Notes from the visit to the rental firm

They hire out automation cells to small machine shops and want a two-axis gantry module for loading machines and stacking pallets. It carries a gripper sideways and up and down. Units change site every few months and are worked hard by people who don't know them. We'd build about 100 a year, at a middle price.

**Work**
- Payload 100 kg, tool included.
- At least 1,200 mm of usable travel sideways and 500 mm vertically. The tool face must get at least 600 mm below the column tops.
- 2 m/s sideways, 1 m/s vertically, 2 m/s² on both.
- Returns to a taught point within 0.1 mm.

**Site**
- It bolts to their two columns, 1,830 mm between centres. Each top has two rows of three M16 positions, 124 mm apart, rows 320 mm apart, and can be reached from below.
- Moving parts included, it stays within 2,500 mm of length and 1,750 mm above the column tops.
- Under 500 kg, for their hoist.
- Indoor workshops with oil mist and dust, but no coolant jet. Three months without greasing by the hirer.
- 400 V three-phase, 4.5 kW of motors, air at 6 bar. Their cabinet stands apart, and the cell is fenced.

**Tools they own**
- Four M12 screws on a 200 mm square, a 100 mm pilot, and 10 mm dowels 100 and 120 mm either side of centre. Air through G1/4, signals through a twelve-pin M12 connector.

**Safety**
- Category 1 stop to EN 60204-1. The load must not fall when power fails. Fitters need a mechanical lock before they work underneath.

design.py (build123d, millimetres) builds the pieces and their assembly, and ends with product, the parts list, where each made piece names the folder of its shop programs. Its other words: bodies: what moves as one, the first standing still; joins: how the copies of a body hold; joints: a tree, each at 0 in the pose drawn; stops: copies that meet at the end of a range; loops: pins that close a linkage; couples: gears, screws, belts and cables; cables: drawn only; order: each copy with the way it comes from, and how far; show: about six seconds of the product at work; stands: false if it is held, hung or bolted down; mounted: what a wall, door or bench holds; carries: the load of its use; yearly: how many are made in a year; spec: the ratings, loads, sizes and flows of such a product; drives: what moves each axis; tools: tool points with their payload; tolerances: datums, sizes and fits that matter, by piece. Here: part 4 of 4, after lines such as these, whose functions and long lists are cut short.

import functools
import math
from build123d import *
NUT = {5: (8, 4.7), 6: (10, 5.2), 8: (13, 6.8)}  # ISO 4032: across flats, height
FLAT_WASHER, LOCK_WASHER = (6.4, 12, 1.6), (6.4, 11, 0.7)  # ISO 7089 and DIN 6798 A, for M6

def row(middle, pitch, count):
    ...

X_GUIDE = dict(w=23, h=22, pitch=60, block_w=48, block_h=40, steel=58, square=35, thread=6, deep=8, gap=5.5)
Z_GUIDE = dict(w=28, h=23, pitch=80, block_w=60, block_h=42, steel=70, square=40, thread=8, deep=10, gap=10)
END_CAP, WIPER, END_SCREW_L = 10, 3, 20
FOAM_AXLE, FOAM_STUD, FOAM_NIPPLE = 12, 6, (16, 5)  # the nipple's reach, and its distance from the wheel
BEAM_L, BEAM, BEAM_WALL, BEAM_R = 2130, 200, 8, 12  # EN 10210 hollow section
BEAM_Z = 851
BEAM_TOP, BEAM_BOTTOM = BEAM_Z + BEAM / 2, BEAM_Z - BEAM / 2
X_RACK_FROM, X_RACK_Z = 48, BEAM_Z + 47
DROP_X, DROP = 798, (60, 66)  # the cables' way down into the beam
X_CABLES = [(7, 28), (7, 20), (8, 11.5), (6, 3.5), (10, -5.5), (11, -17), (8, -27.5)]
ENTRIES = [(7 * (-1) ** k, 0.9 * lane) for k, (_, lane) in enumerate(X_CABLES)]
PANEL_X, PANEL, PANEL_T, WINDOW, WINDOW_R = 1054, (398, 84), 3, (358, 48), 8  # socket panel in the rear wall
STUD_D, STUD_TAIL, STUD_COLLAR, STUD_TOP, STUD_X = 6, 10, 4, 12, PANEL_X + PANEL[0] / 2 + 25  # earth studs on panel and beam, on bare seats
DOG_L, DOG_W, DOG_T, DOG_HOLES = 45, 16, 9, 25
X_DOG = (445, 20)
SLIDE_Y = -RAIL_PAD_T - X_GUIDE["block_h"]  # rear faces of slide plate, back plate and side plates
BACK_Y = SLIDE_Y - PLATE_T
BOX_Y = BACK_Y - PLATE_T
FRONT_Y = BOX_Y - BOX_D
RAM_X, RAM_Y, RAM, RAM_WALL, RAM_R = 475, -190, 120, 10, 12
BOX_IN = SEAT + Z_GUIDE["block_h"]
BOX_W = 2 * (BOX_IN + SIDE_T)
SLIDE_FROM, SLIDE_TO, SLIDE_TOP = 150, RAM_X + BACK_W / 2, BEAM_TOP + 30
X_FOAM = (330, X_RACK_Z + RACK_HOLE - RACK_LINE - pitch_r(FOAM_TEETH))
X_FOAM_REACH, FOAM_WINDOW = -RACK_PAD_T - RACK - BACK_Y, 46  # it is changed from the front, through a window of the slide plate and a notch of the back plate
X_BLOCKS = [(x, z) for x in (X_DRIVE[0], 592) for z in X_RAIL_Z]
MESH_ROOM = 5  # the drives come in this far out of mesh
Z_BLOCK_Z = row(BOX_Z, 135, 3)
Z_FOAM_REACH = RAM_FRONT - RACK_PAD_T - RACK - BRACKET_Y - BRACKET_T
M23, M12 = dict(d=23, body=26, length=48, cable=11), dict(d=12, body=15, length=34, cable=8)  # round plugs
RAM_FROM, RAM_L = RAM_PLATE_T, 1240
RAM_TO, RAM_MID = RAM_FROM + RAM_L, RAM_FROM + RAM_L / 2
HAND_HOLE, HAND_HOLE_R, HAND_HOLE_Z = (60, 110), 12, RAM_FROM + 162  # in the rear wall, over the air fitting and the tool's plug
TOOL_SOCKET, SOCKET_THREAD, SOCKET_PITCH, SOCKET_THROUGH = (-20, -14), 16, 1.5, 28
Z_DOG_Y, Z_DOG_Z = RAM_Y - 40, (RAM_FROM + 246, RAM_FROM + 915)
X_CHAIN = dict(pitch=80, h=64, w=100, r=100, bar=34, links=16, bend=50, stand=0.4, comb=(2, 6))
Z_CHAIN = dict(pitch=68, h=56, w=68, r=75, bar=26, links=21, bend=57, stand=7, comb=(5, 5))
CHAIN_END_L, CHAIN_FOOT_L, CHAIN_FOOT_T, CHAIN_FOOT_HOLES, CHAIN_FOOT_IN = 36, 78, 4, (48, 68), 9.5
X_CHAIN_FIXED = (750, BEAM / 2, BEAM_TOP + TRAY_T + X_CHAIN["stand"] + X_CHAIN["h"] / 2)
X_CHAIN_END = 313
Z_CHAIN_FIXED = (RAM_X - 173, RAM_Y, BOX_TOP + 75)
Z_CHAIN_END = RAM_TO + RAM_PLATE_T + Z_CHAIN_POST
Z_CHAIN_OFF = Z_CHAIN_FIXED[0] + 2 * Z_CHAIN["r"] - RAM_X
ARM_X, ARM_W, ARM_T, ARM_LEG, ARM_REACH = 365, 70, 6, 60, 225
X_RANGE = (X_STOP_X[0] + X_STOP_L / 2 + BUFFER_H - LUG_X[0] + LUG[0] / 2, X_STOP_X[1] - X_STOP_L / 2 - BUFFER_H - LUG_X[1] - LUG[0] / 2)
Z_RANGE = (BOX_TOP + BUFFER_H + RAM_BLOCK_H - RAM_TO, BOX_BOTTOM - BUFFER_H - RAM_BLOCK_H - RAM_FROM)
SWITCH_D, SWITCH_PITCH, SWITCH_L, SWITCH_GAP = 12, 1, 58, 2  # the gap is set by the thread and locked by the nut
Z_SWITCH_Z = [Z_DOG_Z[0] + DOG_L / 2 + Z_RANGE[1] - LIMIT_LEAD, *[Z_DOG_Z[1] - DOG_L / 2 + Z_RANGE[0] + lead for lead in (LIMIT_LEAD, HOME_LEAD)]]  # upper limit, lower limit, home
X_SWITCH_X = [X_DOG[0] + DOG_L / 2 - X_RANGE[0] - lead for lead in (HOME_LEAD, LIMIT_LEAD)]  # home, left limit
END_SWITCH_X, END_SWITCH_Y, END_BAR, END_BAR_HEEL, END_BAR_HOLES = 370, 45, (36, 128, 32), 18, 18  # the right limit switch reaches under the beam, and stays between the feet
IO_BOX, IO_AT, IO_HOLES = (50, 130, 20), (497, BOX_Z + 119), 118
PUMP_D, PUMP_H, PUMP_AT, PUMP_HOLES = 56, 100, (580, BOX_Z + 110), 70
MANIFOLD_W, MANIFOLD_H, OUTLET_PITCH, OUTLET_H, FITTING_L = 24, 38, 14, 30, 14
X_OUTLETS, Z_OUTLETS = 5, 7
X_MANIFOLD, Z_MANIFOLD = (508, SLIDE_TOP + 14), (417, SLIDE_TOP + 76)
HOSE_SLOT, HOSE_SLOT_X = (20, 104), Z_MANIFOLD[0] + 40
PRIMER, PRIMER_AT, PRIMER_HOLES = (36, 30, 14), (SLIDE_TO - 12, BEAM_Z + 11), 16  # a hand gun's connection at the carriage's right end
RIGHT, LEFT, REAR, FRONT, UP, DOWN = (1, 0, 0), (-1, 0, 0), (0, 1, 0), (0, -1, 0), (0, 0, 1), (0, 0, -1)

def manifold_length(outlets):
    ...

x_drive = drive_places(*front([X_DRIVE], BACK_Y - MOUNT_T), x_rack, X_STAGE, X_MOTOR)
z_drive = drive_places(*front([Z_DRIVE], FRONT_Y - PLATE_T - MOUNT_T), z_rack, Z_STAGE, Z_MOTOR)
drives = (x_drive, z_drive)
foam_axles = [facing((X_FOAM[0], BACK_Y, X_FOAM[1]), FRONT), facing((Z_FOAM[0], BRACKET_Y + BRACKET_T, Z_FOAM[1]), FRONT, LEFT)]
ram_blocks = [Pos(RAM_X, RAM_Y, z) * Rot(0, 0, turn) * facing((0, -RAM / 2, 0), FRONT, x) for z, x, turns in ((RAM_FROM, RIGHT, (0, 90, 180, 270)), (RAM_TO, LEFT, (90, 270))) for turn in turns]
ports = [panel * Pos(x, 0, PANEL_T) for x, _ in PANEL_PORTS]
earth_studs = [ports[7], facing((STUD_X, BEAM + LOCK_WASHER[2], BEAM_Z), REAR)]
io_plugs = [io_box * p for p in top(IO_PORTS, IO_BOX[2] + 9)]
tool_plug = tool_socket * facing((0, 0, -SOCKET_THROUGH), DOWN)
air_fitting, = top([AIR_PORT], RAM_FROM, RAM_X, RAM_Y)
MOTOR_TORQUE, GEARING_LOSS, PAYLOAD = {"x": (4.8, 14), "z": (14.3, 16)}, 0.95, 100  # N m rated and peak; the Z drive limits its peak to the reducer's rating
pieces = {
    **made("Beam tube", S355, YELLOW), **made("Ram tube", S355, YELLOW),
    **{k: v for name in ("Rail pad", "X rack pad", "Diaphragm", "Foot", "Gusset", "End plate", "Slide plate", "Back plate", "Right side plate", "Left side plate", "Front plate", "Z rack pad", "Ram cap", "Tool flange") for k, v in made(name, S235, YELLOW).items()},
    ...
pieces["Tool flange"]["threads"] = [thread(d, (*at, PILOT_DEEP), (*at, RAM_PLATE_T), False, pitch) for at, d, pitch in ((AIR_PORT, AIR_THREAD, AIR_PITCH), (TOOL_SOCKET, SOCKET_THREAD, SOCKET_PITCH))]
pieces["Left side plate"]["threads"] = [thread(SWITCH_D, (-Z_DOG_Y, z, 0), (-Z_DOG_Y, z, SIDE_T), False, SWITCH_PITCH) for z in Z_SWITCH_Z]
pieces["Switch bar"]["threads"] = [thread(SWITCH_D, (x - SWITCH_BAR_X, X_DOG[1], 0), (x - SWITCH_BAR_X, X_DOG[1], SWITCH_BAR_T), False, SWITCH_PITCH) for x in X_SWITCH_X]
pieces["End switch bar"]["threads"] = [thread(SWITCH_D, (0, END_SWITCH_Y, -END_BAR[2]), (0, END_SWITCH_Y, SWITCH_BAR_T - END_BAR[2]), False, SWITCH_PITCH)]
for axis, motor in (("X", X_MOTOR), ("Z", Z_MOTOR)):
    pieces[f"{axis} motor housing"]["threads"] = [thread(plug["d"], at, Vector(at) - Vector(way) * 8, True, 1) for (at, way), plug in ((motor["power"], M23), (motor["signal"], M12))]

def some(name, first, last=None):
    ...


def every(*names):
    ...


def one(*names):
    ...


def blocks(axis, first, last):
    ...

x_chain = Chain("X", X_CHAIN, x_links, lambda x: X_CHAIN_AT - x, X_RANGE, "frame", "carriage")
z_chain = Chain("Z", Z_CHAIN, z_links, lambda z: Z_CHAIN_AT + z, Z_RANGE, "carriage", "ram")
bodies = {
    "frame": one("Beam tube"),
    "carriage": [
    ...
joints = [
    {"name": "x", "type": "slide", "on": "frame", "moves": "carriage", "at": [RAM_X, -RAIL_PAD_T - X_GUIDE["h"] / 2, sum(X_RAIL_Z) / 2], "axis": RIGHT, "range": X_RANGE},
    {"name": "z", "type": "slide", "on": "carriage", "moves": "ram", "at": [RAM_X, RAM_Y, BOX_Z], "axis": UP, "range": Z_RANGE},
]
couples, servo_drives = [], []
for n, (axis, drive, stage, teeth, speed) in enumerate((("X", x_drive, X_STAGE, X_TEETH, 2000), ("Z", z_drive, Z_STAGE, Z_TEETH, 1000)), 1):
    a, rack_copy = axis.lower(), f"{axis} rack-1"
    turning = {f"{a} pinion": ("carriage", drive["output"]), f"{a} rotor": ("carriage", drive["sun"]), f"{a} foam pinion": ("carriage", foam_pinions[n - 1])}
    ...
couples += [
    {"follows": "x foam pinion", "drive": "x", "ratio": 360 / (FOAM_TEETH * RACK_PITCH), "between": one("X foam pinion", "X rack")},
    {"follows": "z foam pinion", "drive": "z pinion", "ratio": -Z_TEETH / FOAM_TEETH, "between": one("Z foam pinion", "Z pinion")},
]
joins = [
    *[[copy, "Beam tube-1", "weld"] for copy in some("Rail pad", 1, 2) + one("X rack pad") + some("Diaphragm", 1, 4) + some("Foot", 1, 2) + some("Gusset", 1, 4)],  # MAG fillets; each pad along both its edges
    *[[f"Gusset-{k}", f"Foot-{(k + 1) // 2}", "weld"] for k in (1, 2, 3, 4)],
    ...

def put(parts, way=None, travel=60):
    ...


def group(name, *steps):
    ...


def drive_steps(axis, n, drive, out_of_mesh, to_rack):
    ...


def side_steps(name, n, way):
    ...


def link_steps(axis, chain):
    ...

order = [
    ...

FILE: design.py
    put(["@slide"], FRONT, 100), put(every("X block screw"), FRONT),
    put(one("Switch bar"), UP), put(every("Switch bar screw"), UP),
    put(one("End switch bar"), DOWN), put(every("End bar screw"), DOWN), put(["Switch-6"], DOWN, 80), put(["Switch nut-6"], DOWN),
    group(
        "ram box", put(one("Ram tube")), put(one("Z rack pad"), FRONT),
        put(["Z rail-1"], RIGHT), put(some("Z rail screw", 1, 13), RIGHT), put(["Z rail-2"], LEFT), put(some("Z rail screw", 14, 26), LEFT),
        *[put(blocks("Z", k, k), UP, 520) for k in range(1, 7)],
        put(one("Z rack"), FRONT), put(every("Z rack screw"), FRONT), put(["Rack dowel-2"], FRONT), put(some("Dog", 2, 3), LEFT), put(some("Dog screw", 3, 6), LEFT),
        group("flange", put(one("Tool flange")), put(some("Flange dowel", 1, 2), UP), put(one("Air fitting"), UP), put(one("Tool socket"), DOWN)), put(["@flange"], DOWN),
        *[step for k, place in enumerate(ram_blocks, 1) for step in (put([f"Ram block-{k}"], place.z_axis.direction), put(some("Ram block screw", 4 * k - 3, 4 * k), place.z_axis.direction))],
        put(every("Flange screw"), DOWN),  # the blocks stand on the flange while they are screwed to the tube
        *[{"put": [f"Buffer-{k}"], "path": [[0, 0, -20], [side * 60, 0, 0]]} for k, side in ((5, 1), (6, -1))],
        group("cap", put(one("Ram cap")), put(one("Z chain moving end"), UP), put(every("Post screw"), DOWN)), put(["@cap"], UP), put(every("Cap screw"), UP),
        *side_steps("Right side plate", 1, RIGHT), put(one("Shim"), LEFT), *side_steps("Left side plate", 2, LEFT),
        group("back", put(one("Back plate")), put(some("Dowel", 3, 6), FRONT)),
        put(["@back"], REAR), put(every("Back plate screw"), REAR), put(one("Front plate"), FRONT), put(every("Front plate screw"), FRONT),
    ),
    put(["@ram box"], FRONT, 100), put(every("Saddle screw"), FRONT),
    put(some("Switch", 3, 5), LEFT, 70), put(some("Switch nut", 3, 5), LEFT, 50), put(one("Tie saddle"), LEFT), put(one("Tie screw"), LEFT),
    # To change the Z drive, the ram is pinned first; a dead motor's brake is lifted with 24 V at the power socket while a hoist holds the ram by the threads in its cap
    *drive_steps("X", 1, x_drive, DOWN, UP), *drive_steps("Z", 2, z_drive, LEFT, RIGHT),
    group("X foam", put(one("X foam holder")), put(one("X foam axle", "X foam pinion"), REAR)),
    {"put": ["@X foam"], "path": [[0, 0, 0.5 - MESH_ROOM], [0, -90, 0], [0, 0, -200]]}, put(some("Slot washer", 13, 14), FRONT, 30), put(every("Holder screw"), FRONT, 30),
    group("Z foam", put(one("Z foam bracket")), put(one("Z foam axle", "Z foam pinion"), REAR)),
    {"put": ["@Z foam"], "path": [[0, 0, 90], [0, -120, 0]]}, put(some("Slot washer", 15, 16), LEFT), put(every("Bracket screw"), LEFT),
    put(one("Signal box", "Lubricator", "X grease manifold", "Z grease manifold"), REAR), put(every("Box screw", "Lubricator screw", "Manifold screw"), REAR),
    put(some("Switch", 1, 2), UP, 80), put(some("Switch nut", 1, 2), UP),
    put(one("Chain arm"), UP, 80), put(every("Arm screw"), REAR), put(one("X chain moving end"), UP, 100), put(every("Moving foot screw"), UP, 80),
    group("guide", put(one("Chain guide")), put(one("Z chain fixed end"), RIGHT, 100), put(every("Guide foot screw"), RIGHT, 80), put(some("Guide nut", 1, 4), LEFT)),
    put(["@guide"], LEFT, 100), put(every("Guide screw"), LEFT),
    *link_steps("X", X_CHAIN), *link_steps("Z", Z_CHAIN),
    put(["Power plug-1", "Signal plug-1"], UP, 20), put(["Power plug-2", "Signal plug-2"], REAR, 20), put(some("Signal plug", 3, 10), REAR, 20),
    {"put": ["Signal plug-11"], "path": [[0, 0, HAND_HOLE_Z - 50], [-TOOL_SOCKET[0], 0, 0], [0, 120, 0]]}, put(one("Hand hole cover"), REAR), put(every("Hand cover screw"), REAR),
]


def run(body, radius, *corners):
    """A cable's way along straight lines, rounded at each corner."""
    points = [Vector(c) for c in corners]
    ways = [(b - a).normalized() for a, b in zip(points, points[1:])]
    through = [[body, points[0], ways[0]]]
    for corner, before, after in zip(points[1:], ways, ways[1:]):
        reach = radius * math.tan(math.radians(before.get_angle(after)) / 2)
        through += [[body, corner - before * reach, before], [body, corner + after * reach, after]]
    return [*through, [body, points[-1], ways[-1]]]


def plug_tail(place, plug):
    return (place * Pos(0, 0, plug["length"] - 8)).position


def through_x_chain(port, out, level, *onward):
    """From a socket of the panel, up through the grommet and along the X chain; then that far out of its end, and down behind the back plate to that level."""
    (d, lane), (along, across) = X_CABLES[port], ENTRIES[port]
    x, y, z = ports[port].position.X, BEAM / 2 + lane, X_CHAIN_FIXED[2]
    rise, drop, upper = (DROP_X + along, BEAM / 2 + across), X_CHAIN_END + CHAIN_FOOT_L + out, z + 2 * X_CHAIN["r"]
    return [
        *run("frame", 38, (x, BEAM + PANEL_T - 15, BEAM_Z), (x, y, BEAM_Z), (*rise, BEAM_Z), (*rise, z), (X_CHAIN_FIXED[0], y, z)),
        *x_chain.lane(lane),
        *run("carriage", max(3.4 * d, 28), (X_CHAIN_END + CHAIN_END_L, y, upper), (drop, y, upper), (drop, y, level), *onward),
    ]


def up_z_chain(lane, level):
    return [(Z_CHAIN_FIXED[0], RAM_Y + lane, level), (Z_CHAIN_FIXED[0], RAM_Y + lane, Z_CHAIN_FIXED[2])]


def down_the_ram(lane, end):
    x, y = RAM_X + Z_CHAIN_OFF, RAM_Y + lane
    return [*z_chain.lane(lane), *run("ram", 100, (x, y, Z_CHAIN_END - CHAIN_END_L), (x, y, RAM_TO - 100), (end.X, end.Y, RAM_FROM + 200), end)]


def to_port(port, y):
    tail = plug_tail(io_plugs[port], M12)
    return [(tail.X, y, tail.Z), tail]


def cable(d, through, finish="black rubber"):
    return {"d": d, "finish": finish, "through": through}


def lead(*corners):
    return cable(4, run("carriage", 13, *corners))


def earth(*corners):
    """Green and yellow core; its ring terminals under the studs' nuts are left out"""
    return cable(3.5, run("frame", 11, *corners), "#8fb52a plastic")


def socket_earth(port, side):
    x, stud, y, z = ports[port].position.X, ports[7].position.X, BEAM - 28, BEAM_Z + side * 9
    return earth((x, BEAM + PANEL_T - 15, z), (x, y, z), (stud - 30, y, z), (stud, y, z - side * 4), (stud, BEAM - LOCK_WASHER[2] - NUT[STUD_D][1], z - side * 4))


def hose(*corners):
    """Grease hose; the push-in fittings at the blocks and the lubricator are left out"""
    return cable(4, run("carriage", 13, *corners), "#e6e2d0 plastic")


x_power, x_signal, z_power, z_signal = (plug_tail(drive[kind], plug) for drive in drives for kind, plug in (("power", M23), ("signal", M12)))
BEHIND, Z_WAY = BACK_Y + 25, RAM_X - BOX_W / 2 - 18  # where cables turn into the notch, and the Z motor's way along the box
SWITCH_WAY, Z_SWITCH_TAIL, X_SWITCH_TAIL = Z_WAY - 13, RAM_X - RAM / 2 - DOG_T - SWITCH_GAP - SWITCH_L, BEAM_TOP + DOG_T + SWITCH_GAP + SWITCH_L
OUTLET_Y, OUTLET_OUT, Z_HOSE_Y, Z_HOSE_OUT = BACK_Y + OUTLET_H, MANIFOLD_W / 2 + FITTING_L, BOX_Y - 15, BOX_IN - 11
BLOCK_END = X_GUIDE["steel"] / 2 + END_CAP + WIPER
PUMP_Y, PUMP_FOOT = BACK_Y + PUMP_D / 2 + 2, PUMP_AT[1] - PUMP_H / 2
X_INLET, Z_INLET = X_MANIFOLD[0] + manifold_length(X_OUTLETS) / 2, Z_MANIFOLD[1] - manifold_length(Z_OUTLETS) / 2 + 7
END_SWITCH_TAIL, END_LEAD = BEAM_BOTTOM - DOG_T - SWITCH_GAP - SWITCH_L, (END_SWITCH_X + 26, SLIDE_Y + 5.5)
x_nipple, z_nipple = ((axle * Pos(FOAM_NIPPLE[0], 0, FOAM_NIPPLE[1] - reach)).position for axle, reach in zip(foam_axles, (X_FOAM_REACH, Z_FOAM_REACH)))


def x_hose(outlet, z, *onward):
    """Down behind the slide plate to that height."""
    x = row(X_MANIFOLD[0], OUTLET_PITCH, X_OUTLETS)[outlet]
    return hose((x, OUTLET_Y, X_MANIFOLD[1] - OUTLET_OUT), (x, OUTLET_Y, z), *onward)


def z_hose(outlet, side, z, y, *onward):
    """Through the back plate's slot, across to that side of the ram at that height, and forward to y."""
    level, x = row(Z_MANIFOLD[1], OUTLET_PITCH, Z_OUTLETS)[outlet], RAM_X + side * Z_HOSE_OUT
    return hose((Z_MANIFOLD[0] + OUTLET_OUT, OUTLET_Y, level), (HOSE_SLOT_X, OUTLET_Y, level), (HOSE_SLOT_X, Z_HOSE_Y, level), (x, Z_HOSE_Y, z), (x, y, z), *onward)


# Supply, all from the remote cabinet through the socket panel; each cable is drawn as one cord, without its cores
# - 400 V three-phase from the X servo drive, 3.5 A rated and 10 A peak, with the brake's 24 V 0.9 A from the drive's safe brake output: X power socket, 4 x 1.5 + 2 x 0.75 mm2 screened cable, X motor and brake
# - 400 V three-phase from the Z servo drive, 8 A rated and 9 A peak, with the brake's 24 V 1 A likewise: Z power socket, 4 x 1.5 + 2 x 1 mm2 screened cable, Z motor and brake
# - 5 V 0.2 A and data from each drive: a signal socket and a screened cable to each encoder
# - 24 V 0.5 A from the controller: twelve-core trunk to the signal box, one signal a port: two limit switches and a home switch on each axis, the lubricator's start and its fault contact
# - 24 V 1.5 A from the controller: a twelve-core cable of its own through both chains to the tool socket, with nine signals for the valves and sensors that ride on the tool
# - air at 6 bar: bulkhead union, 8 mm hose through both chains, G1/4 port in the tool flange
# - earth: from each power socket on through its cable to the motor and so the carriage, and by a core of its own to the panel's stud, which a strap joins to the beam's
# The cabinet holds the breakers, the braking resistors and the 24 V fuses, and reads each motor's PTC through its encoder cable.
# Stop circuit, on two channels. Rails, racks and pinions are open, so the module works inside a fence, whose door stays locked until both axes stand with their brakes on.
# - The stop button, the door's request button and the limit switches give a category 1 stop (EN 60204-1, SS1): each drive brakes its axis at peak force, X in 340 mm from 2 m/s
#   and Z in 95 mm from 1 m/s downward. Each brake closes at standstill, and the torque is cut 0.2 s later, so the ram doesn't sag.
# - If the mains or a drive fails, the windings are shorted and both spring brakes, which are rated for emergency stops, close in 60 ms. On the brakes alone X stops in 440 mm
#   and Z in 160; a move that slows at 2 m/s2 has 1000 and 250 mm left at those speeds. The Z brake holds 2.8 times ram and payload, and the drive tests both brakes once a shift.
# - Apart from the controller's soft limits, each drive watches its safety-rated encoder, and stops an axis that runs faster than a ramp of 2.5 m/s2 down to 250 mm/s at the
#   limit switch. Until the home switch has confirmed the position after power-on, 250 mm/s holds everywhere. At that speed a buffer takes 11 J at most.
# Cables and hose are tied to the comb at each end of a chain and to the saddle on the box; the ties are left out
cables = [
    socket_earth(4, 1), socket_earth(5, -1),
    earth(*[(stud * Pos(side * 5, 0, STUD_COLLAR + 3)).position for stud, side in zip(earth_studs, (1, -1))]),
    cable(X_CABLES[0][0], through_x_chain(0, 62, SLIDE_TOP + 72, (x_signal.X, BEHIND, SLIDE_TOP + 16), (x_signal.X, x_signal.Y, SLIDE_TOP + 16), x_signal)),
    cable(X_CABLES[1][0], through_x_chain(1, 62, SLIDE_TOP + 135, (Z_WAY, BEHIND, SLIDE_TOP + 40), (Z_WAY, FRONT_Y - 45, SLIDE_TOP + 40), (z_signal.X, z_signal.Y + 35, z_signal.Z), z_signal)),
    cable(X_CABLES[2][0], through_x_chain(2, 76, SLIDE_TOP + 146, (IO_AT[0] - 72, BACK_Y + 12, SLIDE_TOP + 146), (IO_AT[0] - IO_BOX[0] / 2, BACK_Y + 12, SLIDE_TOP + 146))),
    cable(X_CABLES[3][0], through_x_chain(3, 76, SLIDE_TOP + 128, (Z_WAY - 2, BEHIND, SLIDE_TOP + 83), *up_z_chain(-8, SLIDE_TOP + 83)) + down_the_ram(-8, plug_tail(tool_plug, M12))),
    cable(X_CABLES[4][0], through_x_chain(4, 62, SLIDE_TOP + 108, (x_power.X, BEHIND, SLIDE_TOP + 31), (x_power.X, x_power.Y, SLIDE_TOP + 31), x_power)),
    cable(X_CABLES[5][0], through_x_chain(5, 62, SLIDE_TOP + 121, (Z_WAY, BEHIND, SLIDE_TOP + 26), (Z_WAY, FRONT_Y - 45, SLIDE_TOP + 26), (z_power.X, z_power.Y + 30, z_power.Z), z_power)),
    cable(X_CABLES[6][0], through_x_chain(6, 62, SLIDE_TOP + 134, (Z_WAY - 16, BEHIND, SLIDE_TOP + 95), *up_z_chain(8, SLIDE_TOP + 95)) + down_the_ram(8, (air_fitting * Pos(0, 0, 21)).position), "#23282e plastic"),
    *[lead((x, X_DOG[1], X_SWITCH_TAIL), (x, X_DOG[1], to_port(port, 0)[1].Z), *to_port(port, X_DOG[1])) for x, port in zip(X_SWITCH_X, (5, 3))],
    lead(
        *[(x, END_SWITCH_Y, END_SWITCH_TAIL + z) for x, z in ((END_SWITCH_X, 0), (END_SWITCH_X, -14), (END_LEAD[0] + 2, -14), (END_LEAD[0] + 2, 30))],
        (*END_LEAD, END_SWITCH_TAIL + 30), (*END_LEAD, SLIDE_TOP + 22), (END_LEAD[0], 0, SLIDE_TOP + 22), (IO_AT[0] + 12, 0, SLIDE_TOP + 22), *to_port(0, 0),
    ),
    *[lead((PUMP_AT[0], PUMP_Y + PUMP_D / 2, z), (PUMP_AT[0], out, z), *to_port(port, out)) for z, out, port in ((IO_AT[1] - 12, 12, 2), (IO_AT[1] + 24, 30, 7))],
    *[
        lead(
            (Z_SWITCH_TAIL, Z_DOG_Y, z), (SWITCH_WAY + 6, Z_DOG_Y, z), (SWITCH_WAY + 6, RAM_Y + 10, z), (SWITCH_WAY, RAM_Y + 32, z), (SWITCH_WAY, rise, z), (SWITCH_WAY, rise, level),
            (SWITCH_WAY, BACK_Y + 15, level), (ARM_X + 10, BACK_Y + 15, level), (Z_MANIFOLD[0] - 12, 0, level), *to_port(port, 0),
        )
        for z, rise, level, port in zip(Z_SWITCH_Z, (-118, -124, -130), (SLIDE_TOP + 52, SLIDE_TOP + 58, SLIDE_TOP + 73), (1, 4, 6))
    ],
    hose((PUMP_AT[0] - 8, PUMP_Y, PUMP_FOOT), (PUMP_AT[0] - 8, PUMP_Y, X_MANIFOLD[1] + 6), (X_INLET, PUMP_Y, X_MANIFOLD[1] + 6)),
    hose((PUMP_AT[0] + 8, PUMP_Y, PUMP_FOOT), (PUMP_AT[0] + 8, PUMP_Y, X_MANIFOLD[1] + 6), (PUMP_AT[0] + 8, -12, X_MANIFOLD[1] + 6), (Z_MANIFOLD[0], -12, Z_INLET), (Z_MANIFOLD[0], BACK_Y + MANIFOLD_H, Z_INLET)),
    hose((SLIDE_TO - 6, OUTLET_Y - 2, PRIMER_AT[1] + PRIMER[1] / 2), (SLIDE_TO - 6, OUTLET_Y - 2, X_MANIFOLD[1] - 6), (X_INLET, OUTLET_Y - 2, X_MANIFOLD[1] - 6)),
    *[x_hose(outlet, z, (x + (BLOCK_END if x < RAM_X else -BLOCK_END), OUTLET_Y, z)) for (x, z), outlet in zip(X_BLOCKS, (2, 0, 3, 4))],
    x_hose(1, X_RACK_Z - 4, (X_FOAM[0] + 45, OUTLET_Y, X_RACK_Z - 4), x_nipple + Vector(29, 0, 0), x_nipple),
    *[
        z_hose(outlet, side, z + way * (Z_GUIDE["steel"] + END_CAP) / 2, RAM_Y + Z_GUIDE["block_w"] / 2 - 0.5)
        for side, outlets in ((1, (1, 3, 5)), (-1, (0, 2, 6))) for outlet, z, way in zip(outlets, Z_BLOCK_Z, (1, 1, -1))
    ],
    z_hose(4, -1, sum(Z_BLOCK_Z[1:]) / 2, z_nipple.Y, z_nipple - Vector(28, 0, 0), z_nipple),
]


def stroke(chain, start, end):
    joint, count = chain.axis.lower(), math.ceil(abs(end - start) / chain.sizes["pitch"])
    seconds = math.pi * math.sqrt(abs(end - start) / (2 * ACCELERATION))
    when = lambda k: seconds * math.acos(1 - 2 * k / count) / math.pi
    values = [round(start + (end - start) * k / count, 1) for k in range(1, count + 1)]
    return [{"move": {joint: value, **chain.move(value)}, "seconds": round(when(k + 1) - when(k), 3), "steady": True} for k, value in enumerate(values)]


ACCELERATION, PICK, LIFT, CARRY = 2000, 30, 380, 1280
product = {
    "name": "Two-axis gantry module",
    "yearly": 100,
    "pieces": pieces, "bodies": bodies, "joins": joins,
    "joints": joints + x_chain.joints() + z_chain.joints(),
    "loops": [x_chain.loop(), z_chain.loop()],
    "couples": couples, "drives": servo_drives,
    "stops": [
        {"joint": "x", "at": X_RANGE[0], "between": ["Lug-1", "Buffer-1"]}, {"joint": "x", "at": X_RANGE[1], "between": ["Lug-2", "Buffer-2"]},
        {"joint": "z", "at": Z_RANGE[0], "between": ["Buffer-5", "Z stop-2"]}, {"joint": "z", "at": Z_RANGE[1], "between": ["Ram block-2", "Buffer-3"]},
    ],
    "tools": [{"on": "Tool flange-1", "at": [RAM_X, RAM_Y, 0], "payload_kg": PAYLOAD}],
    "carries": [{"on": ["Tool flange-1"], "newtons": PAYLOAD * 10}],
    "cables": cables, "order": order,
    "tolerances": {"together": [*[["Back plate", plate] for plate in ("Slide plate", "Right side plate", "Left side plate")], ["Tool flange", "Ram tube"]]},
    "show": stroke(z_chain, 0, LIFT) + stroke(x_chain, 0, CARRY) + stroke(z_chain, LIFT, PICK) + stroke(z_chain, PICK, LIFT) + stroke(x_chain, CARRY, PICK) + stroke(z_chain, LIFT, PICK),
    "stands": False, "mounted": some("Foot", 1, 2),
    "spec": {
        "grams": 430000,
        "volts": 400, "watts": 4500,
        "flows": [{"of": "air", "bar": 6, "in": (ports[6] * Pos(0, 0, 18)).position, "out": (air_fitting * Pos(0, 0, -15)).position, "bore": 5}],
    },
}
